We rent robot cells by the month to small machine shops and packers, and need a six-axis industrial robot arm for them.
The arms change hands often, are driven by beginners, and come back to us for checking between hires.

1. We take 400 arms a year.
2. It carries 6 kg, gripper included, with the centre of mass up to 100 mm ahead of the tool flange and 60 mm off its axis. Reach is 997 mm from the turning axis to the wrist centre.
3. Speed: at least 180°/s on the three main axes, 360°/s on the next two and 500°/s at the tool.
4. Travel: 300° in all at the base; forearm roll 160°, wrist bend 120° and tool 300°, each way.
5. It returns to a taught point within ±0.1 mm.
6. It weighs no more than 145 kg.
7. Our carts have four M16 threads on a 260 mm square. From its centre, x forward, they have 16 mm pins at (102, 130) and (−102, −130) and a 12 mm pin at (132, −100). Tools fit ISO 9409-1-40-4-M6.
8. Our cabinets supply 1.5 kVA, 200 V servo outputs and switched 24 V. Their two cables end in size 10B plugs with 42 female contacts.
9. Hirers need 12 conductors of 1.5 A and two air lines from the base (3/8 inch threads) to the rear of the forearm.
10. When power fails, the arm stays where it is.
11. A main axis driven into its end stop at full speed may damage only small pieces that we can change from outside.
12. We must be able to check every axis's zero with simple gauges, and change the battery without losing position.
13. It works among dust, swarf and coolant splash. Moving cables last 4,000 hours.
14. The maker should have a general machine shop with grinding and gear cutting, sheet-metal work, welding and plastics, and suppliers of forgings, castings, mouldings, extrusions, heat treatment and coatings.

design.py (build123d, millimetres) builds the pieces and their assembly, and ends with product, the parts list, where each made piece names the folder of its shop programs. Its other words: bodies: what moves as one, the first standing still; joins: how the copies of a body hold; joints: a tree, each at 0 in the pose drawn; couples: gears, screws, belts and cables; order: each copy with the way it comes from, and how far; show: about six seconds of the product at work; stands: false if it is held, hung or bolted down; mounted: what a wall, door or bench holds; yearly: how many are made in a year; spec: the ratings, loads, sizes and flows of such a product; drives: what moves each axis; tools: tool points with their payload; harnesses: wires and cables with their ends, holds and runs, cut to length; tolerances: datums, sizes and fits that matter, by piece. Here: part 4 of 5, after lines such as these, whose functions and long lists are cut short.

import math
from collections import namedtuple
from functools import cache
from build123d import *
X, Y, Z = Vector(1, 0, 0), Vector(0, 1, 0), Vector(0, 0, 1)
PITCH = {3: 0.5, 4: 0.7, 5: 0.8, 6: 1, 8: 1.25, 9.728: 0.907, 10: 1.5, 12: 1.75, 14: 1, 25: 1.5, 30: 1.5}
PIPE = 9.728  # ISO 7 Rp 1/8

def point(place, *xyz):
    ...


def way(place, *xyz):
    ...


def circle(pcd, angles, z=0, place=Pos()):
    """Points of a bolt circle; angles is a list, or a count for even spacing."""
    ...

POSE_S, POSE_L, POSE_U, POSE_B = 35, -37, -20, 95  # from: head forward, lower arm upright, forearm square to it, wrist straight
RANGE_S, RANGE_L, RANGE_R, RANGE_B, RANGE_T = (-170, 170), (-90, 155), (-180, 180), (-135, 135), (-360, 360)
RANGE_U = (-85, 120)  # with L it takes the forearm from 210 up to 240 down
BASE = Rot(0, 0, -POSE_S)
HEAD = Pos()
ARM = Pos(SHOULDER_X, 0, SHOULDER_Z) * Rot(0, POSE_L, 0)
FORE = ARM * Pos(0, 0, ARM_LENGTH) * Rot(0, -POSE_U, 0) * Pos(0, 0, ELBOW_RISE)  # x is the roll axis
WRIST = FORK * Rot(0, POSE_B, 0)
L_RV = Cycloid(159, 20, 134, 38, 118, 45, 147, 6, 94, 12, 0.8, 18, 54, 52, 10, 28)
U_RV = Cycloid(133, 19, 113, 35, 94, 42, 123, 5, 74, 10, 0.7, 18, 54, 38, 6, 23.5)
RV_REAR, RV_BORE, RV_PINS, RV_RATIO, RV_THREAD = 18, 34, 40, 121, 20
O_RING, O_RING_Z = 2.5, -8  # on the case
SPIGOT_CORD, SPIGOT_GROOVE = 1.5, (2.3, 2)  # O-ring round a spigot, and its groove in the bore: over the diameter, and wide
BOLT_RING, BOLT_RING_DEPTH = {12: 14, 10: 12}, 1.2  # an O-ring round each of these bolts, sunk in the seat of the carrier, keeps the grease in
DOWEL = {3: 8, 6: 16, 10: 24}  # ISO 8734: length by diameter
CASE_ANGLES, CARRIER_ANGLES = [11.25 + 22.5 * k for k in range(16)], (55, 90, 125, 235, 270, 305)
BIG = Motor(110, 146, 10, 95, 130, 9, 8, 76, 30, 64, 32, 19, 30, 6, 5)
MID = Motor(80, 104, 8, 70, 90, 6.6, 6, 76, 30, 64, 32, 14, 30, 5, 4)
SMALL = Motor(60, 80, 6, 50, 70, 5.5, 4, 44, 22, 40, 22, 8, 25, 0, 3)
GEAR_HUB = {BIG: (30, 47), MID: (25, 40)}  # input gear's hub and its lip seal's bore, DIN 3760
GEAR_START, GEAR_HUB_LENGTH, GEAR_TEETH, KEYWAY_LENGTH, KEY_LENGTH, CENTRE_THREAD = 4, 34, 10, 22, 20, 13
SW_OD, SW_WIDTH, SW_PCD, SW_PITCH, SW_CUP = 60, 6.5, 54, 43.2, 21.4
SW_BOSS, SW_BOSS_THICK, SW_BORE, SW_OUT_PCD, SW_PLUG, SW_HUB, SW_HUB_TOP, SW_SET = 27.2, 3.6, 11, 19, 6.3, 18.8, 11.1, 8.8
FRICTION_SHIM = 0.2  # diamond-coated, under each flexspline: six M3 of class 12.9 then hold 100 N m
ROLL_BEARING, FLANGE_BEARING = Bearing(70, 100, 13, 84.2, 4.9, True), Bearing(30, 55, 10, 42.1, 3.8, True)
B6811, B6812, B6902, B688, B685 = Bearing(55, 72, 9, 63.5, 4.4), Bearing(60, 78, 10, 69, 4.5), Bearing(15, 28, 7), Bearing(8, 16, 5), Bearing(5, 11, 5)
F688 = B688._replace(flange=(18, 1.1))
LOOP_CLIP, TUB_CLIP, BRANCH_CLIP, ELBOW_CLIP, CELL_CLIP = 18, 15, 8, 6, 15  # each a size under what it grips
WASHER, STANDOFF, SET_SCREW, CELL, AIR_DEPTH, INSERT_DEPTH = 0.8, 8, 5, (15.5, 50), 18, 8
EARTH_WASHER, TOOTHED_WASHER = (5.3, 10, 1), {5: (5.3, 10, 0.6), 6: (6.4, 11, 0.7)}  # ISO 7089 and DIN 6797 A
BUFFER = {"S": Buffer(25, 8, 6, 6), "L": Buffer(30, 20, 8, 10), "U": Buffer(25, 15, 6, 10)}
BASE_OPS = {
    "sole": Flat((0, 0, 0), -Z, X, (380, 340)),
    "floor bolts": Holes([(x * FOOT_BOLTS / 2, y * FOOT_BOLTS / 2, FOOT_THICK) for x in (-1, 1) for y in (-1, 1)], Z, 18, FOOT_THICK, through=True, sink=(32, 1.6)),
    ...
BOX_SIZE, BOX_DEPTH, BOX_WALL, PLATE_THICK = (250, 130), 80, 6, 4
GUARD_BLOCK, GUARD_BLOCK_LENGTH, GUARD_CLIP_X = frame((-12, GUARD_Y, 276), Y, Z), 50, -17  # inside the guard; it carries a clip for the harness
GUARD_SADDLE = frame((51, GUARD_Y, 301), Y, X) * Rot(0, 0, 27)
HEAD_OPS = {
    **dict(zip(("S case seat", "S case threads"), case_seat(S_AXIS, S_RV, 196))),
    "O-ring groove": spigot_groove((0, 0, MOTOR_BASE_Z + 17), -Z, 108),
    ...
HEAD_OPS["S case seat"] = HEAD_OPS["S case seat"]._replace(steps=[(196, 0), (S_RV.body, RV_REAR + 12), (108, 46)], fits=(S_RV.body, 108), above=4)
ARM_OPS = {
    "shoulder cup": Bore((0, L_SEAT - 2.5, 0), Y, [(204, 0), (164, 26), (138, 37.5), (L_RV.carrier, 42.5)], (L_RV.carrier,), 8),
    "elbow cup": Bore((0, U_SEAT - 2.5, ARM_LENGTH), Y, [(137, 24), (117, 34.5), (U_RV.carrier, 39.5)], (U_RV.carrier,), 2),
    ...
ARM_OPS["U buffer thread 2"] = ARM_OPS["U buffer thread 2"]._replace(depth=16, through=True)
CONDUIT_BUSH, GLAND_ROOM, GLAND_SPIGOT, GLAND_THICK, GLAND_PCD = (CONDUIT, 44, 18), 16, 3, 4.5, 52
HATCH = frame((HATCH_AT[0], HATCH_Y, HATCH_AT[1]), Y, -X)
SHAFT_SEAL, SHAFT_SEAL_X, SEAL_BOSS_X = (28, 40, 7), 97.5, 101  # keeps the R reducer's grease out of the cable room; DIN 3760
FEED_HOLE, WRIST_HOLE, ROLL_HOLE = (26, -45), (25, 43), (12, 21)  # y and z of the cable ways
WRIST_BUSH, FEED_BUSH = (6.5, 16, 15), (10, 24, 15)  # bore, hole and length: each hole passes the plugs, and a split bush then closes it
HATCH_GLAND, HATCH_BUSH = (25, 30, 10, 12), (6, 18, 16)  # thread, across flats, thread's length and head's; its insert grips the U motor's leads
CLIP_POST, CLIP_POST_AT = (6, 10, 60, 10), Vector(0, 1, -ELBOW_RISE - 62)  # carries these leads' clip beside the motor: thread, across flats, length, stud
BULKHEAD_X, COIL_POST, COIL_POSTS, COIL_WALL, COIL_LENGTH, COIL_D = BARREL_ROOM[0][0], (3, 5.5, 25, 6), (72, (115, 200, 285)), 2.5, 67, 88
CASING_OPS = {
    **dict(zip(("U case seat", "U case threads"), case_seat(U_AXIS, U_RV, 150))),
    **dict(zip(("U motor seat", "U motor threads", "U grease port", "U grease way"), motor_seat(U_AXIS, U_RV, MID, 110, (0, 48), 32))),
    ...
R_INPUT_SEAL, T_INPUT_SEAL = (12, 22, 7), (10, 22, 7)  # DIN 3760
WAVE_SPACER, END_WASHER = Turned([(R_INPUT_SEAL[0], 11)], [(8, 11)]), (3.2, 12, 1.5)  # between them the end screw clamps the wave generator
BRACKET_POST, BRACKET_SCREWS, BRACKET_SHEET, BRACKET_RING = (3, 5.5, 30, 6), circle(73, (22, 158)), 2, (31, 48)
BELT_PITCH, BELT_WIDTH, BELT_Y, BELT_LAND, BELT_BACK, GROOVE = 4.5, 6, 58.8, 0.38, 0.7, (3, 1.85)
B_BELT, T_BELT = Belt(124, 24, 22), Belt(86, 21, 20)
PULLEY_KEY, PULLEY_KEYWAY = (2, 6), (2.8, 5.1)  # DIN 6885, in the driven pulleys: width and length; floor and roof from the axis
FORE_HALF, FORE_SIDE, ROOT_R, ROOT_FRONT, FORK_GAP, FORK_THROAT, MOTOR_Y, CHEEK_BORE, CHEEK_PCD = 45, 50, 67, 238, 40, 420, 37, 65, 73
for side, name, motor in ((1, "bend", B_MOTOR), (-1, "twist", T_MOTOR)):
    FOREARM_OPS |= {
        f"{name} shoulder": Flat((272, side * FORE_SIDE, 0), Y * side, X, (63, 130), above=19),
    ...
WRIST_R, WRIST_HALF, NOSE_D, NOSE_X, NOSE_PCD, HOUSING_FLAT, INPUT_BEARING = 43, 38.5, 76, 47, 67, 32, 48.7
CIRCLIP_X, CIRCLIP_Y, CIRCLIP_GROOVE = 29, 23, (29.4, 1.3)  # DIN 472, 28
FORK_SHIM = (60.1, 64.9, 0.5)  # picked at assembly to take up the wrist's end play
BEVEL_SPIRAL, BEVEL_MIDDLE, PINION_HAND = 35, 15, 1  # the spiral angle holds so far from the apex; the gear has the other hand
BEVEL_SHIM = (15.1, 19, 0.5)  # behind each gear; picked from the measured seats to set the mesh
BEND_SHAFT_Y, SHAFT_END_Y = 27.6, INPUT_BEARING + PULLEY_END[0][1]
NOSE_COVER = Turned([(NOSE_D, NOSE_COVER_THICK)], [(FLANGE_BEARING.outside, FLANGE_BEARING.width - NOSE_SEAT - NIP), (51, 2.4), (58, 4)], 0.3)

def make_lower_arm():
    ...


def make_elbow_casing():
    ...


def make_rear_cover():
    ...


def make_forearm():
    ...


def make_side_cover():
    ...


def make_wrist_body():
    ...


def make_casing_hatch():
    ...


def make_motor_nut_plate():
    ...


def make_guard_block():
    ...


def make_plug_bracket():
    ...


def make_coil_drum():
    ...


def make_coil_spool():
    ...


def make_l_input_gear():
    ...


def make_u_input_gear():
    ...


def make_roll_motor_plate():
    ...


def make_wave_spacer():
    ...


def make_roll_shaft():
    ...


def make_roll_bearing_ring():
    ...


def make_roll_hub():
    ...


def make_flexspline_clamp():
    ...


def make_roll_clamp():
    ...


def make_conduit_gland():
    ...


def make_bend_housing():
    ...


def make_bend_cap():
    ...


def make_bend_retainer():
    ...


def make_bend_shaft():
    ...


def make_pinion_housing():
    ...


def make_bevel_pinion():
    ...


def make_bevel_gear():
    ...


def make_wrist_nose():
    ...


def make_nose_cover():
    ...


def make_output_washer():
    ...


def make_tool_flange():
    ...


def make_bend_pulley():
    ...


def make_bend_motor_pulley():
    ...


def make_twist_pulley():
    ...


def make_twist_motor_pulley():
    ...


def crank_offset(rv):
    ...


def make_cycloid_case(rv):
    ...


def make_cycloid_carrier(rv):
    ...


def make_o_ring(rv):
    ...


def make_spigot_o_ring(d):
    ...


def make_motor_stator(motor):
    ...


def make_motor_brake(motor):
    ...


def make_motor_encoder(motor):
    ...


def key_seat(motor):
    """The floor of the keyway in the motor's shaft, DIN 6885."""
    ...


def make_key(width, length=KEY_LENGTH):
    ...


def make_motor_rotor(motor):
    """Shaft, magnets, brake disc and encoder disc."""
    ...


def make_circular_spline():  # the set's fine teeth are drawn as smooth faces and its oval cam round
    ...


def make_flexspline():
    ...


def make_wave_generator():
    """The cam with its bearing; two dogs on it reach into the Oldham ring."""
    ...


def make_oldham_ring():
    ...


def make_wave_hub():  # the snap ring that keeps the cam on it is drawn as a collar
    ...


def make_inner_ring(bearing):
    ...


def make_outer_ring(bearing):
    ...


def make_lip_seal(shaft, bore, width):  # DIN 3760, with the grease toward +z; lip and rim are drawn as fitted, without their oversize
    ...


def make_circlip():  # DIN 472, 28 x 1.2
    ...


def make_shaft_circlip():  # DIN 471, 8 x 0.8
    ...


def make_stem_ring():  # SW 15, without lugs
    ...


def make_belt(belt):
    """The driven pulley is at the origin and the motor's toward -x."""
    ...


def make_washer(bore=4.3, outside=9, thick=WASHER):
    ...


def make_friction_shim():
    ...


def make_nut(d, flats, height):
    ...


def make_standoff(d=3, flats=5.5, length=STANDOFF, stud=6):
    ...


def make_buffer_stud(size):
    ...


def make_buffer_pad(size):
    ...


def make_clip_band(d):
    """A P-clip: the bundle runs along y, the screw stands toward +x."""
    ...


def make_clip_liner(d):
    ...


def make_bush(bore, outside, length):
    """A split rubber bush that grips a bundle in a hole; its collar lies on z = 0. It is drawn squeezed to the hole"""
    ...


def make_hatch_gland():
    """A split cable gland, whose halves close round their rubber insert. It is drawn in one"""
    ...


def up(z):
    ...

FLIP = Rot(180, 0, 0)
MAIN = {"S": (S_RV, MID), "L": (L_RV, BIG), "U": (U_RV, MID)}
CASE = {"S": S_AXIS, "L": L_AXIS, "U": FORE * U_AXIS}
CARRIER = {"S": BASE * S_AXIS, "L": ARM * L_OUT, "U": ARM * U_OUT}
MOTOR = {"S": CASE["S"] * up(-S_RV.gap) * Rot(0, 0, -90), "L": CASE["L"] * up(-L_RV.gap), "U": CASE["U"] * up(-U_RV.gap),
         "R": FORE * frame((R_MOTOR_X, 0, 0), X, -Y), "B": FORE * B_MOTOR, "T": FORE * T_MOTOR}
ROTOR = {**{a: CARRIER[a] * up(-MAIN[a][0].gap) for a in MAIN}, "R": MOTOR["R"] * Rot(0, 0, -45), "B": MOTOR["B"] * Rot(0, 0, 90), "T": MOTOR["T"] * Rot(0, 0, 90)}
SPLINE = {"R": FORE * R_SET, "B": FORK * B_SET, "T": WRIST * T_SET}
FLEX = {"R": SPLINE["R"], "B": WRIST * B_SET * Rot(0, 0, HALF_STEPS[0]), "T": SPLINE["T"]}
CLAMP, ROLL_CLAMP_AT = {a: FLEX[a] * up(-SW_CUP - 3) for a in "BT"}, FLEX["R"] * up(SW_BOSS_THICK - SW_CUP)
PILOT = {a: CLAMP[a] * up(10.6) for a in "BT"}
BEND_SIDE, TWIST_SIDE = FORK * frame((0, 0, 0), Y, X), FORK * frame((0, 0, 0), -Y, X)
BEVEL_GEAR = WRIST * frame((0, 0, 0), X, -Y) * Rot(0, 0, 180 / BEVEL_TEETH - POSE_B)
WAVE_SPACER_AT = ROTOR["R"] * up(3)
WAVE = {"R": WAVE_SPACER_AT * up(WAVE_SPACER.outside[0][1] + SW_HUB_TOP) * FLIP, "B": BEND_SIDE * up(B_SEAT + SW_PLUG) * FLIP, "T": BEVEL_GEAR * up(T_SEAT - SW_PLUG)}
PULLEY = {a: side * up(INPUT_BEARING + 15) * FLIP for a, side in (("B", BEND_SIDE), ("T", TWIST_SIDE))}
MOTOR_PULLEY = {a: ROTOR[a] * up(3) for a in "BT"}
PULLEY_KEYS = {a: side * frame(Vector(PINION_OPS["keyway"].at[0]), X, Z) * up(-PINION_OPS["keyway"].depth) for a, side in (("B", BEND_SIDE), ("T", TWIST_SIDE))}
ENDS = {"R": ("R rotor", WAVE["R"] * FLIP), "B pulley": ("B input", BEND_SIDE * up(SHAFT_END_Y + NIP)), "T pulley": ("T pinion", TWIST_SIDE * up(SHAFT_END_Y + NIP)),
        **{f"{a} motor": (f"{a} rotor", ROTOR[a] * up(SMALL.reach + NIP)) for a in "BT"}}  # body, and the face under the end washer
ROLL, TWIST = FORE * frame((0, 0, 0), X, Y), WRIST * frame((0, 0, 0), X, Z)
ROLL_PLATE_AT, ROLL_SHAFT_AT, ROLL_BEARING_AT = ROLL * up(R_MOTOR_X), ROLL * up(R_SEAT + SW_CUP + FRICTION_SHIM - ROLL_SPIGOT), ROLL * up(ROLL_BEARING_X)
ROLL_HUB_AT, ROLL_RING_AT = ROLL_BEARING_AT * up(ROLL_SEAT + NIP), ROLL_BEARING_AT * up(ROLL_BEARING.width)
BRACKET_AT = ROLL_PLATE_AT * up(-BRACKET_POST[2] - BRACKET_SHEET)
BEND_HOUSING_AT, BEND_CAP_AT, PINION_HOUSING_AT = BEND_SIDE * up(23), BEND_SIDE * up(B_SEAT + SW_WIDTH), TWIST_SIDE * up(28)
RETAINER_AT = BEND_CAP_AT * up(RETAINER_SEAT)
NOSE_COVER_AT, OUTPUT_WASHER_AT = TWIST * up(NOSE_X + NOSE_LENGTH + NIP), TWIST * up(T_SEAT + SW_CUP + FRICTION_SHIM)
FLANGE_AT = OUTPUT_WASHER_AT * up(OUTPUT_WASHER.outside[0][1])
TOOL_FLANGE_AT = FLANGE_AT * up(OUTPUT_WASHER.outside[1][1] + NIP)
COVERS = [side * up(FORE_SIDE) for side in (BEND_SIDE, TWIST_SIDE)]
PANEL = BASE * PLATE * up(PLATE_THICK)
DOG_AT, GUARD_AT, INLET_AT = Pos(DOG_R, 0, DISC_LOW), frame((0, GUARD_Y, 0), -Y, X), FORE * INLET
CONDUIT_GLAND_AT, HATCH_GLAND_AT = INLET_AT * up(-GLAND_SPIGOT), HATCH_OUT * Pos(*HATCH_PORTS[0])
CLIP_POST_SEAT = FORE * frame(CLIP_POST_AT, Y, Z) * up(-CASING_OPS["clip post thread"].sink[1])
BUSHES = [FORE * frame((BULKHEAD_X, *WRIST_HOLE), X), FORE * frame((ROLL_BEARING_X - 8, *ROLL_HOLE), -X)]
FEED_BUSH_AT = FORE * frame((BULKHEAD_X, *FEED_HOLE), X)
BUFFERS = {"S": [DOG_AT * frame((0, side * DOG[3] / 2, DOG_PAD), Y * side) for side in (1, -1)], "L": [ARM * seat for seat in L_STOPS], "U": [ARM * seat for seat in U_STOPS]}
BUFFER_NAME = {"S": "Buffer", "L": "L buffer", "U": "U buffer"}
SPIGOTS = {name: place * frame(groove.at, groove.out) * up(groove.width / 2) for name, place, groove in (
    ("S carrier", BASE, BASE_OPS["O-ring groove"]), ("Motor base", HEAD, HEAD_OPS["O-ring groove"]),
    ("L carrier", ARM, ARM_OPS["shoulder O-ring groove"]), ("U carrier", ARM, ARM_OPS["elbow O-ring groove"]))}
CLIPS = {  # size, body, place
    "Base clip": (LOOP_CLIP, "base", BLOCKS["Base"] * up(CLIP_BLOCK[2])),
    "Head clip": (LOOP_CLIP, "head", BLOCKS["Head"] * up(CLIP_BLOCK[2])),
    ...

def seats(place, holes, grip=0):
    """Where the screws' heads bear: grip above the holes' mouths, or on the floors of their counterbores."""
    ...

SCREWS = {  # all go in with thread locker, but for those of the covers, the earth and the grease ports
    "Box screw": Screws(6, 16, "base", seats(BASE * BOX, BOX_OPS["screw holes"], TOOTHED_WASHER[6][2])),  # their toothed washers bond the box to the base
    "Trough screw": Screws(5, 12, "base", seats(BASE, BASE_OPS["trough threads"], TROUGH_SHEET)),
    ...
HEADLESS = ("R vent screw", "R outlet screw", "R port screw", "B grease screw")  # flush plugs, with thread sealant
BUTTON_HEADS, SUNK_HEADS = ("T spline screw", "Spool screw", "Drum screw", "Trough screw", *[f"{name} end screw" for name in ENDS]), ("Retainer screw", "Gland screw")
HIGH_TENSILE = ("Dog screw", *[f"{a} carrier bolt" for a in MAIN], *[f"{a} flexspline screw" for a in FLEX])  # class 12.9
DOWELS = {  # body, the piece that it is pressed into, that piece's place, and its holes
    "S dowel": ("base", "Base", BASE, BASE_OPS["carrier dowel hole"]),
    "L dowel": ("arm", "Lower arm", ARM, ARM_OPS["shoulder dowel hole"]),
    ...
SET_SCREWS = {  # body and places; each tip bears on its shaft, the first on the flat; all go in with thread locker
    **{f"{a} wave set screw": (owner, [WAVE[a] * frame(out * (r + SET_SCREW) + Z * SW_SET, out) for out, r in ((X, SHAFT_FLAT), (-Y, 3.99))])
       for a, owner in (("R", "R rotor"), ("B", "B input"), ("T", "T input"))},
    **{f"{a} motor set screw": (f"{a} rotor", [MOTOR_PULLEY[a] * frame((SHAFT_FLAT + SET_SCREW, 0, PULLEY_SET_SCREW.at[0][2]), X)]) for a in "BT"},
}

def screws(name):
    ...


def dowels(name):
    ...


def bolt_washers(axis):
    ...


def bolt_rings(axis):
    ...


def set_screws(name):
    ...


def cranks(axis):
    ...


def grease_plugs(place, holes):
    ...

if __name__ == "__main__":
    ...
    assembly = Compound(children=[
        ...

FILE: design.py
        *screws("Lid screw"),  # Lid screw
        *screws("Guard screw"),  # Guard screw
        *screws("Guard saddle screw"),  # Guard saddle screw
        GUARD_BLOCK * make_guard_block(),  # Guard block-1
        *screws("Guard block screw"),  # Guard block screw
        CLIPS["Guard clip"][2] * make_clip_band(TUB_CLIP),  # Guard clip band-1
        CLIPS["Guard clip"][2] * make_clip_liner(TUB_CLIP),  # Guard clip liner-1
        *screws("Guard clip screw"),  # Guard clip screw

        CASE["L"] * make_cycloid_case(L_RV),  # L reducer case-1
        CARRIER["L"] * make_cycloid_carrier(L_RV),  # L reducer carrier-1
        *cranks("L"),  # L reducer crank
        CASE["L"] * up(O_RING_Z) * make_o_ring(L_RV),  # L O-ring-1
        *screws("L case screw"),  # L case screw
        *screws("L carrier bolt"),  # L carrier bolt
        SPIGOTS["L carrier"] * make_spigot_o_ring(L_RV.carrier),  # L carrier O-ring-1
        *bolt_rings("L"),  # L bolt seal
        *bolt_washers("L"),  # L bolt washer
        *dowels("L dowel"),  # L dowel
        MOTOR["L"] * up(5) * make_lip_seal(*GEAR_HUB[BIG], 7),  # L input seal-1
        MOTOR["L"] * make_motor_stator(BIG),  # L motor stator-1
        MOTOR["L"] * make_motor_brake(BIG),  # L motor brake-1
        MOTOR["L"] * make_motor_encoder(BIG),  # L motor encoder-1
        ROTOR["L"] * make_motor_rotor(BIG),  # L motor rotor-1
        *screws("L motor screw"),  # L motor screw
        ROTOR["L"] * key_seat(BIG) * make_key(BIG.key),  # L key-1
        ROTOR["L"] * up(GEAR_START) * make_l_input_gear(),  # L input gear-1
        *screws("L gear screw"),  # L gear screw
        ARM * make_lower_arm(),  # Lower arm-1
        *grease_plugs(HEAD, HEAD_OPS["L grease port"]),  # L grease plug
        *grease_plugs(ARM, ARM_OPS["grease outlets"]),  # Arm grease plug
        *[place * make_buffer_stud(BUFFER["L"]) for place in BUFFERS["L"]],  # L buffer stud
        *[place * make_buffer_pad(BUFFER["L"]) for place in BUFFERS["L"]],  # L buffer pad
        *[place * make_buffer_stud(BUFFER["U"]) for place in BUFFERS["U"]],  # U buffer stud
        *[place * make_buffer_pad(BUFFER["U"]) for place in BUFFERS["U"]],  # U buffer pad
        *screws("Arm saddle screw"),  # Arm saddle screw

        CASE["U"] * make_cycloid_case(U_RV),  # U reducer case-1
        CARRIER["U"] * make_cycloid_carrier(U_RV),  # U reducer carrier-1
        *cranks("U"),  # U reducer crank
        CASE["U"] * up(O_RING_Z) * make_o_ring(U_RV),  # U O-ring-1
        *screws("U case screw"),  # U case screw
        *screws("U carrier bolt"),  # U carrier bolt
        SPIGOTS["U carrier"] * make_spigot_o_ring(U_RV.carrier),  # U carrier O-ring-1
        *bolt_rings("U"),  # U bolt seal
        *bolt_washers("U"),  # U bolt washer
        *dowels("U dowel"),  # U dowel
        MOTOR["U"] * up(5) * make_lip_seal(*GEAR_HUB[MID], 7),  # U input seal-1
        MOTOR["U"] * make_motor_stator(MID),  # U motor stator-1
        MOTOR["U"] * make_motor_brake(MID),  # U motor brake-1
        MOTOR["U"] * make_motor_encoder(MID),  # U motor encoder-1
        ROTOR["U"] * make_motor_rotor(MID),  # U motor rotor-1
        *screws("U motor screw"),  # U motor screw
        ROTOR["U"] * key_seat(MID) * make_key(MID.key),  # U key-1
        ROTOR["U"] * up(GEAR_START) * make_u_input_gear(),  # U input gear-1
        *screws("U gear screw"),  # U gear screw
        FORE * make_elbow_casing(),  # Elbow casing-1
        FORE * make_rear_cover(),  # Rear cover-1
        FORE * HATCH * make_casing_hatch(),  # Casing hatch-1
        HATCH_GLAND_AT * make_hatch_gland(),  # Hatch gland-1
        HATCH_GLAND_AT * up(-HATCH_BUSH[2] / 2) * make_washer(*HATCH_BUSH),  # Hatch bush-1
        HATCH_GLAND_AT * up(-PLATE_THICK) * FLIP * make_nut(*HATCH_GLAND[:2], 5),  # Gland nut-1
        CLIP_POST_SEAT * make_standoff(*CLIP_POST),  # Clip post-1
        CLIPS["Elbow clip"][2] * make_clip_band(ELBOW_CLIP),  # Elbow clip band-1
        CLIPS["Elbow clip"][2] * make_clip_liner(ELBOW_CLIP),  # Elbow clip liner-1
        *screws("Elbow clip screw"),  # Elbow clip screw
        CONDUIT_GLAND_AT * up((CONDUIT_BUSH[2] - GLAND_ROOM) / 2) * FLIP * make_washer(*CONDUIT_BUSH),  # Conduit bush-1
        CONDUIT_GLAND_AT * make_conduit_gland(),  # Conduit gland-1
        *screws("Gland screw"),  # Gland screw
        *grease_plugs(FORE, CASING_OPS["U grease port"]),  # U grease plug
        *screws("Hatch screw"),  # Hatch screw
        *screws("Rear cover screw"),  # Rear cover screw

        MOTOR["R"] * make_motor_stator(SMALL),  # R motor stator-1
        MOTOR["R"] * make_motor_brake(SMALL),  # R motor brake-1
        MOTOR["R"] * make_motor_encoder(SMALL),  # R motor encoder-1
        ROTOR["R"] * make_motor_rotor(SMALL),  # R motor rotor-1
        *screws("R motor screw"),  # R motor screw
        *[seat * up(-WASHER) * make_washer() for seat in SCREWS["R motor screw"].places],  # R motor washer
        SPLINE["R"] * make_circular_spline(),  # R circular spline-1
        FLEX["R"] * make_flexspline(),  # R flexspline-1

        WAVE["R"] * make_wave_generator(),  # R wave generator-1
        WAVE["R"] * make_oldham_ring(),  # R Oldham ring-1
        WAVE["R"] * make_wave_hub(),  # R wave hub-1
        *screws("R spline screw"),  # R spline screw
        *screws("R flexspline screw"),  # R flexspline screw
        *set_screws("R wave set screw"),  # R wave set screw
        *[place * make_flexspline_clamp() for place in CLAMP.values()],  # Flexspline clamp
        ROLL_CLAMP_AT * make_roll_clamp(),  # Roll clamp-1
        *[FLEX[a] * up(-SW_CUP - FRICTION_SHIM) * make_friction_shim() for a in FLEX],  # Friction shim
        WAVE_SPACER_AT * make_wave_spacer(),  # Wave spacer-1
        ENDS["R"][1] * make_washer(*END_WASHER),  # R end washer-1
        ROLL_PLATE_AT * up(6) * make_lip_seal(*R_INPUT_SEAL),  # R input seal-1
        *screws("R end screw"),  # R end screw
        ROLL * up(SHAFT_SEAL_X) * FLIP * make_lip_seal(*SHAFT_SEAL),  # Roll shaft seal-1
        ROLL_PLATE_AT * make_roll_motor_plate(),  # Roll motor plate-1
        ROLL_SHAFT_AT * make_roll_shaft(),  # Roll shaft-1
        ROLL_RING_AT * make_roll_bearing_ring(),  # Roll bearing ring-1
        ROLL_HUB_AT * make_roll_hub(),  # Roll hub-1
        FORE * make_forearm(),  # Forearm-1
        ROLL_BEARING_AT * make_inner_ring(ROLL_BEARING),  # Roll bearing inner ring-1
        ROLL_BEARING_AT * make_outer_ring(ROLL_BEARING),  # Roll bearing outer ring-1
        ROLL_RING_AT * up(16.5) * FLIP * make_lip_seal(80, 100, 10),  # Roll seal-1
        *[place * make_bush(*WRIST_BUSH) for place in BUSHES],  # Harness bush
        FEED_BUSH_AT * make_bush(*FEED_BUSH),  # Feed bush-1
        *[ROLL * Pos(at) * make_standoff(*COIL_POST) for at in circle(*COIL_POSTS, BULKHEAD_X)],  # Drum post
        ROLL * make_coil_drum(),  # Coil drum-1
        *screws("Drum screw"),  # Drum screw
        ROLL * make_coil_spool(),  # Coil spool-1
        *screws("Spool screw"),  # Spool screw
        *[ROLL_PLATE_AT * Pos(at) * FLIP * make_standoff(*BRACKET_POST) for at in BRACKET_SCREWS],  # Bracket post
        BRACKET_AT * make_plug_bracket(),  # Plug bracket-1
        *screws("Bracket screw"),  # Bracket screw
        *[place * make_side_cover() for place in COVERS],  # Side cover
        *screws("R plate screw"),  # R plate screw
        *screws("Bearing ring screw"),  # Bearing ring screw
        *screws("R grease screw"),  # R grease screw
        *screws("R vent screw"),  # R vent screw
        *screws("R outlet screw"),  # R outlet screw
        *screws("R port screw"),  # R port screw
        *dowels("Forearm dowel"),  # Forearm dowel
        *[MOTOR[a] * up(FORE_SIDE - MOTOR_Y) * make_motor_nut_plate() for a in "BT"],  # Motor nut plate
        *screws("Roll hub screw"),  # Roll hub screw
        *screws("Forearm bolt"),  # Forearm bolt
        *screws("B cover screw"),  # B cover screw
        *screws("T cover screw"),  # T cover screw

        MOTOR["B"] * make_motor_stator(SMALL),  # B motor stator-1
        MOTOR["B"] * make_motor_brake(SMALL),  # B motor brake-1
        MOTOR["B"] * make_motor_encoder(SMALL),  # B motor encoder-1
        ROTOR["B"] * make_motor_rotor(SMALL),  # B motor rotor-1
        *screws("B motor screw"),  # B motor screw
        SPLINE["B"] * make_circular_spline(),  # B circular spline-1
        FLEX["B"] * make_flexspline(),  # B flexspline-1
        WAVE["B"] * make_wave_generator(),  # B wave generator-1
        WAVE["B"] * make_oldham_ring(),  # B Oldham ring-1
        WAVE["B"] * make_wave_hub(),  # B wave hub-1
        *screws("B spline screw"),  # B spline screw
        *screws("B flexspline screw"),  # B flexspline screw
        *set_screws("B wave set screw"),  # B wave set screw
        WRIST * make_wrist_body(),  # Wrist body-1
        BEND_HOUSING_AT * make_bend_housing(),  # Bend housing-1
        BEND_CAP_AT * make_bend_cap(),  # Bend cap-1
        RETAINER_AT * make_bend_retainer(),  # Bend retainer-1
        *screws("Retainer screw"),  # Retainer screw
        BEND_SIDE * up(BEND_SHAFT_Y) * make_bend_shaft(),  # Bend shaft-1
        PULLEY["B"] * make_bend_pulley(),  # Bend pulley-1
        MOTOR_PULLEY["B"] * make_bend_motor_pulley(),  # Bend motor pulley-1
        BEND_SIDE * up(BELT_Y) * make_belt(B_BELT),  # B belt-1
        BEND_HOUSING_AT * make_inner_ring(B6811),  # Bend bearing inner ring-1
        BEND_HOUSING_AT * make_outer_ring(B6811),  # Bend bearing outer ring-1
        BEND_SIDE * up(INPUT_BEARING) * make_inner_ring(F688),  # B input bearing inner ring-1
        BEND_SIDE * up(INPUT_BEARING) * make_outer_ring(F688),  # B input bearing outer ring-1
        PILOT["B"] * make_inner_ring(B685),  # B pilot bearing inner ring-1
        PILOT["B"] * make_outer_ring(B685),  # B pilot bearing outer ring-1
        *screws("Bend housing screw"),  # Bend housing screw
        *screws("Wrist grease screw"),  # Wrist grease screw
        *screws("B grease screw"),  # B grease screw
        PULLEY_KEYS["B"] * make_key(*PULLEY_KEY),  # B pulley key-1
        ENDS["B pulley"][1] * make_washer(*END_WASHER),  # B pulley end washer-1
        *screws("B pulley end screw"),  # B pulley end screw
        ENDS["B motor"][1] * make_washer(*END_WASHER),  # B motor end washer-1
        *screws("B motor end screw"),  # B motor end screw
        *set_screws("B motor set screw"),  # B motor set screw

        MOTOR["T"] * make_motor_stator(SMALL),  # T motor stator-1
        MOTOR["T"] * make_motor_brake(SMALL),  # T motor brake-1
        MOTOR["T"] * make_motor_encoder(SMALL),  # T motor encoder-1
        ROTOR["T"] * make_motor_rotor(SMALL),  # T motor rotor-1
        *screws("T motor screw"),  # T motor screw
        SPLINE["T"] * make_circular_spline(),  # T circular spline-1
        FLEX["T"] * make_flexspline(),  # T flexspline-1
        WAVE["T"] * make_wave_generator(),  # T wave generator-1
        WAVE["T"] * make_oldham_ring(),  # T Oldham ring-1
        WAVE["T"] * make_wave_hub(),  # T wave hub-1
        *screws("T spline screw"),  # T spline screw
        *screws("T flexspline screw"),  # T flexspline screw
        *set_screws("T wave set screw"),  # T wave set screw
        PINION_HOUSING_AT * make_pinion_housing(),  # Pinion housing-1
        TWIST_SIDE * make_bevel_pinion(),  # Bevel pinion-1
        BEVEL_GEAR * make_bevel_gear(),  # Bevel gear-1
        PULLEY["T"] * make_twist_pulley(),  # Twist pulley-1
        MOTOR_PULLEY["T"] * make_twist_motor_pulley(),  # Twist motor pulley-1
        TWIST * up(NOSE_X) * make_wrist_nose(),  # Wrist nose-1
        NOSE_COVER_AT * make_nose_cover(),  # Nose cover-1
        OUTPUT_WASHER_AT * make_output_washer(),  # Output washer-1
        TOOL_FLANGE_AT * make_tool_flange(),  # Tool flange-1
        *dowels("Flange dowel"),  # Flange dowel
        TWIST_SIDE * up(BELT_Y) * make_belt(T_BELT),  # T belt-1
        PINION_HOUSING_AT * make_inner_ring(B6812),  # Fork bearing inner ring-1
        PINION_HOUSING_AT * make_outer_ring(B6812),  # Fork bearing outer ring-1
        TWIST_SIDE * up(CIRCLIP_Y - B6902.width) * make_inner_ring(B6902),  # Pinion bearing inner ring-1
        TWIST_SIDE * up(CIRCLIP_Y - B6902.width) * make_outer_ring(B6902),  # Pinion bearing outer ring-1
        TWIST_SIDE * up(INPUT_BEARING) * make_inner_ring(B688),  # T input bearing inner ring-1
        TWIST_SIDE * up(INPUT_BEARING) * make_outer_ring(B688),  # T input bearing outer ring-1
        TWIST * up(CIRCLIP_X - B6902.width) * make_inner_ring(B6902),  # Gear bearing inner ring-1
        TWIST * up(CIRCLIP_X - B6902.width) * make_outer_ring(B6902),  # Gear bearing outer ring-1
        PILOT["T"] * make_inner_ring(B685),  # T pilot bearing inner ring-1
        PILOT["T"] * make_outer_ring(B685),  # T pilot bearing outer ring-1
        FLANGE_AT * make_inner_ring(FLANGE_BEARING),  # Flange bearing inner ring-1
        FLANGE_AT * make_outer_ring(FLANGE_BEARING),  # Flange bearing outer ring-1
        *[place * make_circlip() for place in (TWIST * up(CIRCLIP_X), TWIST_SIDE * up(CIRCLIP_Y))],  # Circlip
        *[WAVE[a] * up(SW_HUB_TOP + 0.05) * make_shaft_circlip() for a in "BT"],  # Shaft circlip
        *[place * make_stem_ring() for place in (TWIST * up(CIRCLIP_X), TWIST_SIDE * up(CIRCLIP_Y))],  # Stem ring
        PINION_HOUSING_AT * up(B6812.width) * make_washer(*FORK_SHIM),  # Fork shim-1
        *[place * up(z - B6902.width) * FLIP * make_washer(*BEVEL_SHIM) for place, z in ((TWIST, CIRCLIP_X), (TWIST_SIDE, CIRCLIP_Y))],  # Bevel shim
        PINION_HOUSING_AT * up(18) * FLIP * make_lip_seal(*T_INPUT_SEAL),  # T input seal-1
        NOSE_COVER_AT * up(NOSE_COVER.outside[0][1]) * FLIP * make_lip_seal(50, 58, 4),  # Flange seal-1
        *screws("Pinion housing screw"),  # Pinion housing screw
        *screws("Nose screw"),  # Nose screw
        PULLEY_KEYS["T"] * make_key(*PULLEY_KEY),  # T pulley key-1
        ENDS["T pulley"][1] * make_washer(*END_WASHER),  # T pulley end washer-1
        *screws("T pulley end screw"),  # T pulley end screw
        ENDS["T motor"][1] * make_washer(*END_WASHER),  # T motor end washer-1
        *screws("T motor end screw"),  # T motor end screw
        *set_screws("T motor set screw"),  # T motor set screw
    ])


# ================================================================ Parts list

BLUE = "#2f74c8 paint"
CAST_ALLOY = "aluminium A356"
IRON, ALLOY, STEEL, GEAR_STEEL, PLATE_STEEL = "cast iron", "aluminium 6061-T6", "steel C45", "case-hardening steel 16MnCr5", "mild steel S235"
MADE = {
    (IRON, BLUE): ["Base", "Turning head"],
    (CAST_ALLOY, BLUE): ["Connector box", "Lower arm", "Elbow casing", "Rear cover", "Forearm", "Side cover", "Wrist body"],
    (PLATE_STEEL, BLUE): ["Connector plate", "Battery plate", "Casing hatch", "Stop dog"],
    (PLATE_STEEL, "blackened steel"): ["Clip block", "Guard block", "Motor nut plate"],
    ("steel DC01", BLUE): ["Head lid", "Cable guard"],
    ("steel DC01", "zinc steel"): ["Plug bracket"],
    ("PP", "white plastic"): ["Trough floor", "Trough inner wall", "Trough outer wall", "Trough shelf"],
    ("PA12", "white plastic"): ["Coil drum", "Coil spool"],
    (ALLOY, BLUE): ["Conduit gland"],
    (ALLOY, "aluminium"): ["Conduit saddle", "Motor base", "Roll motor plate", "Bend pulley", "Bend motor pulley", "Twist pulley", "Twist motor pulley"],
    (STEEL, BLUE): ["Roll bearing ring", "Roll hub", "Wrist nose", "Nose cover"],
    (STEEL, "blackened steel"): ["Roll shaft", "Bend housing", "Bend cap", "Bend retainer", "Pinion housing", "Tool flange"],
    (STEEL, "steel"): ["Flexspline clamp", "Roll clamp", "Wave spacer", "Bend shaft"],
    ("alloy steel 42CrMo4", "steel"): ["Output washer"],
    (GEAR_STEEL, "steel"): ["S input gear", "L input gear", "U input gear", "Bevel pinion", "Bevel gear"],
    ("FR4", "green"): ["Battery board"],
}


def thread(d, start, end, male=False):
    ends = [list(Vector(0, 0, p) if isinstance(p, (int, float)) else p) for p in (start, end)]
    return {"male": male, "d": d, "pitch": PITCH[d], "from": ends[0], "to": ends[1]}


def bought(name, material, finish, grams, *threads, **more):
    return {"bought": name, "material": material, "finish": finish, "grams": grams, **({"threads": list(threads)} if threads else {}), **more}


PAINTED_OVER = ("L carrier bolt", "U carrier bolt", "Lid screw", "Guard screw", "Guard saddle screw", "Guard block screw", "Dog screw", "Forearm bolt", "B cover screw", "T cover screw", "Rear cover screw",
                "R vent screw", "R outlet screw", "B grease screw", "Base block screw", "Gland screw")
PIECES = {name: {"folder": name.lower().replace(" ", "_"), "material": material, "finish": finish} for (material, finish), names in MADE.items() for name in names}
PIECES |= {name: {"bought": f"ISO{4026 if name in HEADLESS else 7380 if name in BUTTON_HEADS else 10642 if name in SUNK_HEADS else 4762} M{s.d}x{s.length}" + " 12.9" * (name in HIGH_TENSILE),
                  **({"finish": BLUE} if name in PAINTED_OVER else {})} for name, s in SCREWS.items()}
PIECES["R grease screw"]["finish"], PIECES["Wrist grease screw"]["finish"] = "zinc steel", "blackened steel"
PIECES |= {name: bought(f"hardened dowel pin {holes.d} m6 x {DOWEL[holes.d]}, steel, ISO 8734", "hardened steel, 60 HRC", "ground steel", round(holes.d ** 2 * DOWEL[holes.d] / 162, 1))
           for name, (owner, piece, place, holes) in DOWELS.items()}
PIECES |= {f"{name} end washer": bought("hardened washer {} x {} x {}".format(*END_WASHER), "steel", "blackened steel", 1.2) for name in ENDS}
PIECES |= {f"{a} pulley key": bought("parallel key DIN6885 A {0} x {0} x {1}, steel C45".format(*PULLEY_KEY), STEEL, "steel", 0.2) for a in "BT"}
PIECES |= {f"{a} input seal": bought("rotary shaft seal {} x {} x {}, type A, nbr".format(*size), "rubber", "black rubber", 4.4) for a, size in (("R", R_INPUT_SEAL), ("T", T_INPUT_SEAL))}
for a, stud_grams, pad_grams in (("S", 6.2, 3.6), ("L", 11.2, 14.5), ("U", 7.1, 7.3)):
    unit = "polyurethane buffer {} x {} with stud M{} x {}, 90 Shore A".format(*BUFFER[a])
    PIECES |= {f"{BUFFER_NAME[a]} stud": bought(unit, "zinc steel", "zinc steel", stud_grams, thread(BUFFER[a].stud, 0, -BUFFER[a].reach, True)),
               f"{BUFFER_NAME[a]} pad": bought(unit, "polyurethane rubber", "black rubber", pad_grams)}
PIECES |= {name: {"bought": f"ISO4026 M3x{SET_SCREW}"} for name in SET_SCREWS}
PIECES |= {"R motor washer": {"bought": "ISO7089 M4"}, "Earth washer": {"bought": "ISO7089 M5"}}
PIECES |= {f"{name} lock washer": bought(f"toothed lock washer DIN 6797 A {TOOTHED_WASHER[d][0]}", "spring steel", "zinc steel", d / 20) for name, d in (("Earth", 5), ("Box", 6))}
PIECES |= {name: bought(f"male-female hexagon standoff M{d} x {length} + {stud}, {flats} across flats, steel", "zinc steel", "zinc steel", grams, thread(d, 0, -stud, True), thread(d, length, length - stud))
           for name, (d, flats, length, stud), grams in (("Bracket post", BRACKET_POST, 6), ("Drum post", COIL_POST, 5), ("Clip post", CLIP_POST, 41))}
for a, rated, case_grams, carrier_grams, crank_grams in (("S", 600, 3100, 5400, 200), ("L", 412, 2200, 3800, 150), ("U", 245, 1450, 2120, 115)):
    rv, motor = MAIN[a]
    unit = f"two-stage cycloidal reducer with main bearings, {rv.flange} mm, {RV_RATIO} to 1, {rated} N m"
    PIECES |= {
        f"{a} reducer case": bought(unit, "alloy steel", "grey steel", case_grams),
        f"{a} reducer carrier": bought(unit, "alloy steel", "grey steel", carrier_grams, *[thread(rv.out_screw, p, p - Z * RV_THREAD) for p in circle(rv.out_pcd, CARRIER_ANGLES, rv.face)]),
        f"{a} reducer crank": bought(unit, "alloy steel", "bright steel", crank_grams),
        f"{a} O-ring": {"bought": f"ORING {rv.body - 1.6 * O_RING:g}x{O_RING}"},
        f"{a} carrier O-ring": {"bought": f"ORING {rv.carrier}x{SPIGOT_CORD}"},
        f"{a} bolt seal": {"bought": f"ORING {BOLT_RING[rv.out_screw]}x{SPIGOT_CORD}"},
        f"{a} bolt washer": {"bought": f"ISO7089 M{rv.out_screw} 300HV", "material": "hardened steel", "finish": "zinc steel" if a == "S" else BLUE},
        f"{a} input seal": bought("rotary shaft seal {} x {} x 7, type A, nbr".format(*GEAR_HUB[motor]), "rubber", "black rubber", 15.8 if motor is BIG else 11.8),
        f"{a} key": bought(f"parallel key DIN6885 A {motor.key} x {motor.key} x {KEY_LENGTH}, steel C45", STEEL, "steel", 5.3 if motor is BIG else 3.7),
    }
for axes, motor, rating, grams in (("SU", MID, "500 W, 3.2 N m, 3.8 A, top speed 5000 rpm", (2350, 950, 200, 800)),
                                   ("L", BIG, "850 W, 5.4 N m, 6.9 A, top speed 5000 rpm", (3900, 1500, 200, 1400)),
                                   ("RBT", SMALL, "100 W, 0.32 N m, 0.9 A, top speed 6000 rpm", (450, 250, 50, 150))):
    unit = f"AC servo motor 200 V, {rating}, {motor.square} mm flange, with 24 V brake and absolute encoder"
    for a in axes:
        PIECES |= {f"{a} motor {part}": bought(unit, material, "black paint", g) for part, material, g in zip(("stator", "brake", "encoder"), ("steel", "steel", "aluminium"), grams)}
        PIECES[f"{a} motor rotor"] = bought(unit, "steel", "bright steel", grams[3], thread(motor.centre, motor.reach, motor.reach - CENTRE_THREAD))
for a, rating in (("R", "80 to 1, 22"), ("B", "80 to 1, 22"), ("T", "50 to 1, 16")):
    unit = f"strain wave reducer, cup component set 17 with Oldham hub, {rating} N m"
    PIECES |= {f"{a} circular spline": bought(unit, IRON, "grey steel", 75), f"{a} flexspline": bought(unit, "alloy steel", "bright steel", 30),
               f"{a} wave generator": bought(unit, "bearing steel", "bright steel", 32), f"{a} Oldham ring": bought(unit, "alloy steel", "grey steel", 2),
               f"{a} wave hub": bought(unit, "alloy steel", "bright steel", 11, *[thread(3, out * 4 + Z * SW_SET, out * SW_HUB / 2 + Z * SW_SET) for out in (X, -Y)])}
for name, unit, inner, outer in (("Roll bearing", "crossed roller bearing 70 x 100 x 13, split outer ring, 27.7 kN", 150.3, 199.7),
                                 ("Flange bearing", "crossed roller bearing 30 x 55 x 10, split outer ring, 8.36 kN", 49.3, 70.7),
                                 ("Bend bearing", "sealed ball bearing 6811, 55 x 72 x 9", 44, 39), ("Fork bearing", "sealed ball bearing 6812, 60 x 78 x 10", 55, 49),
                                 ("B input bearing", "flanged ball bearing F688-2RS with two contact seals, 8 x 16 x 5, flange 18 x 1.1", 1.3, 3.2),
                                 ("T input bearing", "ball bearing 688-2RS with two contact seals, 8 x 16 x 5", 1.3, 2.7)):
    PIECES |= {f"{name} {ring} ring": bought(unit, "bearing steel", "ground steel", grams) for ring, grams in (("inner", inner), ("outer", outer))}
for name, number in (("Pinion", 6902), ("Gear", 6902), ("B pilot", 685), ("T pilot", 685)):
    PIECES |= {f"{name} bearing {ring} ring": {"bought": f"BEARING {number}"} for ring in ("inner", "outer")}
for name, (d, link_name, place) in CLIPS.items():
    unit = f"P-clip {d} mm, band 15 wide, rubber-lined steel, M6"
    PIECES |= {f"{name} band": bought(unit, "zinc steel", "zinc steel", round(5.5 + 0.38 * d, 1)), f"{name} liner": bought(unit, "rubber", "black rubber", round(0.14 * d, 1), flexible=True)}
PIECES |= {f"{name} grease plug": bought("taper screw plug DIN906 R1/8, steel, hexagon socket 5", PLATE_STEEL, "zinc steel", 3.6, thread(PIPE, 0, -8, True)) for name in ("S", "L", "U", "Arm", "Base")}
PIECES["Base grease plug"]["finish"] = BLUE
PIECES |= {f"{a} belt": bought(f"timing belt round-tooth 4.5 mm, 6 wide, endless, {belt.teeth * BELT_PITCH:g} long, {belt.teeth} teeth", "rubber", "black rubber", round(belt.teeth / 14), flexible=True)
           for a, belt in (("B", B_BELT), ("T", T_BELT))}
PIECES |= {
    "Socket housing": bought("heavy-duty bulkhead connector 10B with male insert, 42 pins and earth, 10 A 250 V", "aluminium", "grey paint", 130),
    "Socket insert": bought("heavy-duty bulkhead connector 10B with male insert, 42 pins and earth, 10 A 250 V", "PC", "light grey plastic", 60),
    "User socket": bought("round socket with square flange, 17 crimp contacts, with cap", "aluminium", "black paint", 50, thread(30, 3, 15, True)),
    "Socket cap": bought("round socket with square flange, 17 crimp contacts, with cap", "aluminium", "black paint", 18, thread(30, 3, 16)),
    "Air union": bought("bulkhead union M14 x 1, Rc 3/8 to 6 mm push-in", "brass", "nickel", 40, thread(14, 0, 3 - AIR_DEPTH, True)),
    "Union nut": bought("locknut M14 x 1", "brass", "nickel", 3, thread(14, 0, 4)),
    "Battery": bought("lithium battery pack 3.6 V 2 Ah, size AA, with leads and plug", "steel", "purple plastic", 19),
    "Standoff": bought("male-female hexagon standoff M3 x 8 + 6, 5.5 across flats, brass", "brass", "brass", 1.8, thread(3, 0, -6, True), thread(3, STANDOFF, 2)),
    "Motor base O-ring": {"bought": f"ORING 108x{SPIGOT_CORD}"},
    "Friction shim": bought("diamond-coated friction washer for a size 17 flexspline, 0.2 thick", "steel", "grey steel", 0.7),
    "Fork shim": bought("shim ring 60 x 65, from a set of 0.3 to 0.7 thick", "steel", "steel", 1.9),
    "Bevel shim": bought("shim ring 15 x 19, from a set of 0.3 to 0.7 thick", "steel", "steel", 0.4),
    "Shaft circlip": bought("shaft circlip DIN 471 8 x 0.8, groove 7.6 x 0.9", "spring steel", "blackened spring steel", 0.24, flexible=True),
    "Stem ring": bought("snap ring SW 15 for shafts, 1.2 thick, groove 14.4 x 1.3", "spring steel", "blackened spring steel", 0.7, flexible=True),
    "Roll shaft seal": bought("rotary shaft seal 28 x 40 x 7, type A, nbr", "rubber", "black rubber", 9.9),
    "Conduit bush": bought("split gland seal 38 x 44 x 18, nbr", "rubber", "black rubber", 9),
    "Hatch gland": bought("split cable gland M25 x 1.5 with a slit insert for 6 to 7 mm", "PA6", "black plastic", 8, thread(HATCH_GLAND[0], 0, -HATCH_GLAND[2], True)),
    "Hatch bush": bought("split cable gland M25 x 1.5 with a slit insert for 6 to 7 mm", "rubber", "black rubber", 4.5),
    "Gland nut": bought("locknut M25 x 1.5", "brass", "nickel", 12, thread(HATCH_GLAND[0], 0, 5)),
    **{f"{name} bush": bought("split strain relief bush, {} mm bundle in a {} mm hole, {} long".format(*size), "rubber", "black rubber", grams)
       for name, size, grams in (("Harness", WRIST_BUSH, 3.8), ("Feed", FEED_BUSH, 8.2))},
    "Roll seal": bought("rotary shaft seal 80 x 100 x 10, type A, nbr", "rubber", "black rubber", 55),
    "Flange seal": bought("rotary shaft seal 50 x 58 x 4, type G, nbr", "rubber", "black rubber", 5),
    "Circlip": bought("bore circlip DIN 472 28 x 1.2, groove 29.4 x 1.3", "spring steel", "blackened spring steel", 1.8, flexible=True),
}

# ================================================================ Bodies, joints and gearing

COUNT = {**{name: len(s.places) for name, s in SCREWS.items()}, **{name: len(places) for name, (owner, places) in SET_SCREWS.items()}, "R motor washer": 4, "Box lock washer": 4, "Drum post": 3,
         **{f"{a} bolt {part}": len(CARRIER_ANGLES) for a in MAIN for part in ("seal", "washer")},
         **dict.fromkeys(("Flange dowel", "Arm grease plug", "Standoff", "Bracket post", "Circlip", "Side cover", "Socket housing", "Socket insert", "S reducer crank", "L reducer crank", "U reducer crank"), 2)}


def copies(*names):
    """A name with its number is that copy; without one, all of them."""
    return [c for name in names for c in ([name] if name[-1].isdigit() else [f"{name}-{k + 1}" for k in range(COUNT.get(name, 1))])]


def housing_of(axis):
    return [f"{axis} motor {part}" for part in ("stator", "brake", "encoder")]


def rings(name):
    return [f"{name} bearing inner ring", f"{name} bearing outer ring"]


def wave_generator(axis):
    return [f"{axis} {part}" for part in ("wave generator", "Oldham ring", "wave hub")]


def clip(name):
    return [f"{name} clip band", f"{name} clip liner"]


def buffer(axis, *numbers):
    return [f"{BUFFER_NAME[axis]} {part}-{k}" for k in numbers for part in ("stud", "pad")]


BODIES = {
    "base": ["Base"],
    "head": ["Turning head", "Motor base", "Motor base O-ring", "Head lid", "Cable guard", "Stop dog", "Conduit saddle-1", *buffer("S", 1, 2), "Clip block-2", *clip("Head"), *clip("Tub"), *clip("Branch"),
             "Guard block", *clip("Guard"), *housing_of("S"), *housing_of("L"), *[f"{a} {part}" for a in "SL" for part in ("reducer case", "O-ring", "input seal", "grease plug")]],
    "arm": ["Lower arm", "Conduit saddle-2", "Arm grease plug", *buffer("L", 1, 2), *buffer("U", 1, 2),
            *[f"{a} {part}" for a in "LU" for part in ("reducer carrier", "carrier O-ring", "bolt seal", "bolt washer")]],
    "casing": ["Elbow casing", "Rear cover", "Casing hatch", "U reducer case", "U O-ring", "U input seal", "U grease plug", *housing_of("U"), *housing_of("R"), "R motor washer",
               "Roll motor plate", "R circular spline", "Roll bearing outer ring", "Roll bearing ring", "Roll seal", "Harness bush-1", "Feed bush", "Conduit bush", "Hatch bush", "R input seal",
               "Conduit gland", "Hatch gland", "Gland nut", "Clip post", *clip("Elbow"), "Drum post", "Coil drum", "Bracket post", "Plug bracket",
               "Roll shaft seal", "User socket-2", "Socket cap-2", "Air union-3", "Air union-4", "Union nut-3", "Union nut-4"],
    "forearm": ["Forearm", "Side cover", "Roll shaft", "Roll hub", "Roll bearing inner ring", "R flexspline", "Roll clamp", "Coil spool", "Harness bush-2", *housing_of("B"), *housing_of("T"),
                "Motor nut plate-1", "Motor nut plate-2", "T input seal", "B belt", "T belt", "Bend housing", "Bend cap", "Bend retainer", "B circular spline", "Pinion housing", "Bend bearing inner ring",
                "Friction shim-1", "Fork shim", "Fork bearing inner ring", "B input bearing outer ring", "T input bearing outer ring"],
    "wrist": ["Wrist body", "Wrist nose", "Nose cover", "B flexspline", "Friction shim-2", "Flexspline clamp-1", "T circular spline", "Circlip", "Flange seal",
              *[f"{name} bearing outer ring" for name in ("Bend", "Fork", "B pilot", "Pinion", "Gear", "Flange")]],
    "flange": ["Tool flange", "Output washer", "T flexspline", "Friction shim-3", "Flexspline clamp-2", "Flange bearing inner ring", "T pilot bearing outer ring"],
    **{f"{a} rotor": [f"{a} motor rotor", f"{a} key", f"{a} input gear"] for a in MAIN},
    **{f"{a} crank {k}": [f"{a} reducer crank-{k}"] for a in MAIN for k in (1, 2)},
    "R rotor": ["R motor rotor", *wave_generator("R"), "Wave spacer"],
    "B rotor": ["B motor rotor", "Bend motor pulley"],
    "B input": ["Bend shaft", "Bend pulley", "B pulley key", *wave_generator("B"), "Shaft circlip-1", "B input bearing inner ring", "B pilot bearing inner ring"],
    "T rotor": ["T motor rotor", "Twist motor pulley"],
    "T pinion": ["Bevel pinion", "Twist pulley", "T pulley key", "Bevel shim-2", "Stem ring-2", "Pinion bearing inner ring", "T input bearing inner ring"],
    "T input": ["Bevel gear", "Bevel shim-1", "Stem ring-1", *wave_generator("T"), "Shaft circlip-2", "Gear bearing inner ring", "T pilot bearing inner ring"],
}
for name, owner in [(name, s.body) for name, s in SCREWS.items()] + [(name, s[0]) for name, s in (SET_SCREWS | DOWELS).items()] + [(f"{name} end washer", s[0]) for name, s in ENDS.items()]:
    BODIES[owner].append(name)


def listed(vector):
    return [round(v, 5) for v in vector]


def hinge(name, on, moves, place, axis=Z, travel=None, pose=0):
    joint = {"name": name, "type": "hinge", "on": on, "moves": moves, "at": listed(place.position), "axis": listed(way(place, axis))}
    return joint | ({"range": [end - pose for end in travel]} if travel else {})


def couple(follows, drive, between, **more):
    return {"follows": follows, "drive": drive, "between": copies(*between), **more}


JOINTS = [  # the ranges are the controller's; the buffers of S, L and U meet their stop faces within a degree beyond them
    hinge("S", "base", "head", CASE["S"], -Z, RANGE_S, POSE_S), hinge("L", "head", "arm", CASE["L"], -Z, RANGE_L, POSE_L), hinge("U", "arm", "casing", CASE["U"], Z, RANGE_U, POSE_U),
    hinge("R", "casing", "forearm", ROLL_BEARING_AT, Z, RANGE_R), hinge("B", "forearm", "wrist", BEND_SIDE, Z, RANGE_B, POSE_B), hinge("T", "wrist", "flange", FLANGE_AT, Z, RANGE_T),
    *[hinge(name, on, name, place) for name, on, place in (("R rotor", "casing", ROTOR["R"]), ("B input", "forearm", SPLINE["B"]), ("B rotor", "forearm", ROTOR["B"]),
                                                           ("T input", "wrist", BEVEL_GEAR), ("T pinion", "wrist", TWIST_SIDE), ("T rotor", "forearm", ROTOR["T"]))],
]
COUPLES = [
    *[couple(f"{a} {shaft}", a, (f"{a} wave generator", f"{a} flexspline"), ratio=-ratio, unit=True) for a, shaft, ratio in (("R", "rotor", 80), ("B", "input", 80), ("T", "input", 50))],
    couple("B rotor", "B input", ("Bend motor pulley", "Bend pulley"), belt="B belt-1"),
    couple("T pinion", "T input", ("Bevel pinion", "Bevel gear"), ratio=-1),
    couple("T rotor", "T pinion", ("Twist motor pulley", "Twist pulley"), belt="T belt-1"),  # this belt passes the bend axis, so the rotor also turns with B (see the drive's "with")
]
for a, case_link, carrier_link, output, sense in (("S", "head", "base", "case", 1), ("L", "head", "arm", "carrier", -1), ("U", "casing", "arm", "case", -1)):
    JOINTS.append(hinge(f"{a} rotor", case_link, f"{a} rotor", ROTOR[a]))
    for k, side in ((1, 1), (2, -1)):
        JOINTS.append(hinge(f"{a} crank {k}", carrier_link, f"{a} crank {k}", CARRIER[a] * Pos(side * crank_offset(MAIN[a][0]), 0)))
        COUPLES.append(couple(f"{a} crank {k}", a, (f"{a} reducer crank-{k}", f"{a} reducer {output}"), ratio=-sense * RV_PINS, unit=True))
    # The teeth are 18 to 54, and the gear drives both cranks; the odd fortieth is there as the rotor is counted from the case and the crank from the carrier
    COUPLES.append(couple(f"{a} rotor", f"{a} crank 1", (f"{a} input gear", f"{a} reducer crank-1"), ratio=-RV_RATIO / RV_PINS))

PRESSED = [("S input seal", "Motor base"), ("L input seal", "Turning head"), ("U input seal", "Elbow casing"), ("Roll seal", "Roll bearing ring"), ("Flange seal", "Nose cover"),
           ("Roll shaft seal", "Elbow casing"), ("R input seal", "Roll motor plate"), ("T input seal", "Pinion housing"), *[(copy, s[1]) for name, s in DOWELS.items() for copy in copies(name)],
           ("Feed bush", "Elbow casing"), ("Harness bush-1", "Elbow casing"), ("Harness bush-2", "Roll shaft"),
           ("Bend bearing outer ring", "Wrist body"), ("Fork bearing outer ring", "Wrist body"), ("B pilot bearing inner ring", "Bend shaft"),
           ("Pinion bearing inner ring", "Bevel pinion"), ("Gear bearing inner ring", "Bevel gear"), ("T pilot bearing inner ring", "Bevel gear")]


# ================================================================ Order of assembly

def put(names, place, travel):
    """They come along the z axis of place; from below it if travel is negative."""
    names = [names] if isinstance(names, str) else names
    return {"put": names if names[0][0] == "@" else copies(*names), "from": listed(way(place, Z * travel)), "travel": abs(travel)}


def screwed(*names):
    return [put(name, SCREWS[name].places[0], SCREWS[name].length + 2) for name in names]


def locked(name, travel=14):
    return [put(f"{name}-{k + 1}", place, travel) for k, place in enumerate((SET_SCREWS | SCREWS)[name][-1])]


def led(names, place, *moves):
    """They come along several straight moves, given from their place outward."""
    return {"put": names, "path": [listed(point(place, move) - place.position) for move in moves]}


def group(name, first, *steps):
    return {"group": name, "steps": [{"put": copies(*first)}, *steps]}


def reducer_steps(a):
    return [group(f"{a} reducer", [f"{a} reducer {part}" for part in ("case", "carrier", "crank")], put(f"{a} O-ring", CASE[a], -20)), put(f"@{a} reducer", CASE[a], 100), *screwed(f"{a} case screw")]


def main_motor_steps(a):
    return [put(f"{a} input seal", MOTOR[a], -30), put(f"{a} grease plug", MOTOR[a], -20),
            group(f"{a} motor", [*housing_of(a), f"{a} motor rotor"], put(f"{a} key", ROTOR[a] * key_seat(MAIN[a][1]), 20), put(f"{a} input gear", ROTOR[a], 40), *screwed(f"{a} gear screw")),
            put(f"@{a} motor", MOTOR[a], -110), *screwed(f"{a} motor screw")]


def carrier_steps(a):
    return [put(f"{a} bolt washer", CARRIER[a], 40), *screwed(f"{a} carrier bolt")]


def seat_steps(a):
    return [put(f"{a} {part}", CARRIER[a], -50) for part in ("dowel", "bolt seal", "carrier O-ring")]


def buffer_steps(a):
    return [put(buffer(a, k + 1), place, 30) for k, place in enumerate(BUFFERS[a])]


def end_steps(name):
    return [put(f"{name} end washer", ENDS[name][1], 20), *screwed(f"{name} end screw")]

def belt_steps(a, k, side, driven, driver):
    return [put(f"{a} pulley key", PULLEY_KEYS[a], 10), put(driven, side, 20), *end_steps(f"{a} pulley"),
            group(f"{a} motor", [*housing_of(a), f"{a} motor rotor"], put(driver, side, 30), *end_steps(f"{a} motor"), *locked(f"{a} motor set screw")),
            put(f"@{a} motor", side, -120), put(f"Motor nut plate-{k}", side, 20), *screwed(f"{a} motor screw")]


def flexspline_steps(a, k, clamp):
    stack = [f"Friction shim-{k}", f"{a} flexspline", clamp]
    return [*[put(name, FLEX[a], 40) for name in stack], *screwed(f"{a} flexspline screw")]


def clip_steps(name):
    return [put(clip(name), CLIPS[f"{name} clip"][2], 200), *screwed(f"{name} clip screw")]


def block_steps(name, k, *moves):
    return [group(f"{name} clip", [f"Clip block-{k}"], *clip_steps(name)), led([f"@{name} clip"], BASE, *moves), *locked(f"{name} block screw", 120)]


# The clips on the disc and in the guard, the saddles, the hose's gland and the split bushes are listed where their casting is open; the fitter closes them round the harness as he lays it.
# Flat joints on grease rooms and under covers get liquid gasket. Both are left out here
ORDER = [
    {"put": ["Base-1"]}, *seat_steps("S"), put("Base grease plug", seats(BASE, BASE_OPS["drain port"])[0], 20),
    group("trough", ["Trough floor"], *[put(f"Trough {part}", BASE, 40) for part in ("inner wall", "outer wall", "shelf")]), put("@trough", BASE, 180), *screwed("Trough screw"),
    group("head", ["Turning head"], put("Motor base O-ring", HEAD, -50), put("Motor base", HEAD, -50), *screwed("Motor base screw"),
          *reducer_steps("S"), *reducer_steps("L"), *clip_steps("Tub"), *clip_steps("Branch"),
          group("dog", ["Stop dog"], put("Dog dowel", HEAD, 20)), put("@dog", HEAD, -60), *screwed("Dog screw"), *buffer_steps("S")),
    put("@head", HEAD, 80), *carrier_steps("S"), *main_motor_steps("S"),
    group("arm", ["Lower arm"], *buffer_steps("L"), *buffer_steps("U"), *seat_steps("L"), *seat_steps("U"), put("Arm grease plug", CARRIER["L"], 40)),
    put("@arm", CARRIER["L"], 60), *carrier_steps("L"), *main_motor_steps("L"),
    group("casing", ["Elbow casing"], *reducer_steps("U"), put("Roll shaft seal", ROLL, -40),
          *[led([name], FORE, X * 45, (0, -y, -z), X * 100) for name, (y, z) in (("Harness bush-1", WRIST_HOLE), ("Feed bush-1", FEED_HOLE))],
          put("Drum post", ROLL, 125), put("Coil drum", ROLL, 100), *screwed("Drum screw"),
          group("roll shaft", ["Roll shaft"], put("Harness bush-2", ROLL, -20), put("Coil spool", ROLL, -90), *screwed("Spool screw")),
          put("@roll shaft", ROLL, 160), put(rings("Roll"), ROLL, 30), put("Roll bearing ring", ROLL, 20), *screwed("Bearing ring screw"), put("Roll seal", ROLL, 20),
          group("roll hub", ["Roll hub"], put("Forearm dowel", ROLL, 20)), put("@roll hub", ROLL, 40), *screwed("Roll hub screw", "R grease screw", "R vent screw", "R outlet screw"),
          *flexspline_steps("R", 1, "Roll clamp"), put("R circular spline", ROLL, -20), *screwed("R spline screw"),
          group("R motor", [*housing_of("R"), "R motor rotor"], group("roll plate", ["Roll motor plate"], put("R input seal", ROLL, 20)), put("@roll plate", ROLL, 30),
                put("R motor washer", ROLL, -90), *screwed("R motor screw"), put("Wave spacer", ROLL, 30), put(wave_generator("R"), ROLL, 30), *end_steps("R"),
                *locked("R wave set screw", 40), *locked("R port screw")),
          put("@R motor", ROLL, -120), *screwed("R plate screw"), put("Bracket post", ROLL, -20), put("Plug bracket", ROLL, -70), *screwed("Bracket screw")),
    put("@casing", CASE["U"], -200), *carrier_steps("U"), *main_motor_steps("U"), put("Clip post", CLIP_POST_SEAT, 20),
    group("wrist", ["Wrist body"], *screwed("Wrist grease screw", "B grease screw"), put(rings("Bend"), BEND_SIDE, 30), put(rings("Fork"), TWIST_SIDE, 30),
          group("bevel gear", ["Bevel gear"], put("Bevel shim-1", TWIST, 50), put(rings("Gear"), TWIST, 50), put("Stem ring-1", TWIST, 40)), put("@bevel gear", TWIST, 50), put("Circlip-1", TWIST, 45),
          put(wave_generator("T"), TWIST, 30), put("Shaft circlip-2", TWIST, 20), *locked("T wave set screw"), put(rings("T pilot"), TWIST, 20),
          group("nose", ["Wrist nose"], put(rings("Flange"), TWIST, 20), group("flange", ["Tool flange"], put("Flange dowel", TWIST, -10)), put("@flange", TWIST, 20),
                put("Output washer", TWIST, -40), *flexspline_steps("T", 3, "Flexspline clamp-2"), put("T circular spline", TWIST, -20), *screwed("T spline screw")),
          put("@nose", TWIST, 40), put("Nose cover", TWIST, 20), *screwed("Nose screw"), put("Flange seal", TWIST, 20)),
    group("forearm", ["Forearm"], put("@wrist", TWIST, 100), put("Bend housing", BEND_SIDE, 40), *screwed("Bend housing screw"),
          *flexspline_steps("B", 2, "Flexspline clamp-1"), put("B circular spline", BEND_SIDE, 20),
          group("bend shaft", ["Bend shaft"], put(wave_generator("B"), BEND_SIDE, -30), put("Shaft circlip-1", BEND_SIDE, -20), *locked("B wave set screw"), put(rings("B pilot"), BEND_SIDE, -20)),
          put("@bend shaft", BEND_SIDE, 40), put("Bend cap", BEND_SIDE, 25), *screwed("B spline screw"), put(rings("B input"), BEND_SIDE, 20), put("Bend retainer", BEND_SIDE, 20), *screwed("Retainer screw"),
          group("pinion", ["Bevel pinion"], put("Bevel shim-2", TWIST_SIDE, 55), put(rings("Pinion"), TWIST_SIDE, 55), put("Stem ring-2", TWIST_SIDE, 45)),
          put("@pinion", TWIST_SIDE, 50) | {"lead": round(PINION_HAND * math.tau * BEVEL_MIDDLE / math.tan(math.radians(BEVEL_SPIRAL))), "at": listed(TWIST_SIDE.position)}, put("Circlip-2", TWIST_SIDE, 45),
          group("pinion housing", ["Pinion housing"], put(["Fork shim", "T input seal"], TWIST_SIDE, -20)), put("@pinion housing", TWIST_SIDE, 40), *screwed("Pinion housing screw"),
          put(rings("T input"), TWIST_SIDE, 20), *belt_steps("B", 1, BEND_SIDE, "Bend pulley", "Bend motor pulley"), *belt_steps("T", 2, TWIST_SIDE, "Twist pulley", "Twist motor pulley"),
          put("B belt", BEND_SIDE, 20), put("T belt", TWIST_SIDE, 20)),
    put("@forearm", ROLL, 20), put("Forearm bolt", ROLL, 80),
    led(["Conduit saddle-2"], ARM, (5, 0, 59), Y * -70), *screwed("Arm saddle screw"), put("Conduit bush", INLET_AT, 30), put("Conduit gland", INLET_AT, 20), *screwed("Gland screw"),
    group("guard", ["Cable guard"], put("Conduit saddle-1", GUARD_SADDLE, 100), *screwed("Guard saddle screw"), put("Guard block", GUARD_BLOCK, 100), *screwed("Guard block screw"), *clip_steps("Guard")),
    put("@guard", GUARD_AT, 100), *screwed("Guard screw"),
    *block_steps("Base", 1, (8, -8, 20), (-40, -50, 0), X * -90), *block_steps("Head", 2, Z * -100, X * -90),  # they come in through the neck, on the main harness
    *[put([f"{name}-2", f"{name}-3"], PANEL, 20) for name in ("Earth washer", "Earth lock washer")], *screwed("Base earth screw"),
    put("Connector box", PANEL, 40), put("Box lock washer", PANEL, 20), *screwed("Box screw"),
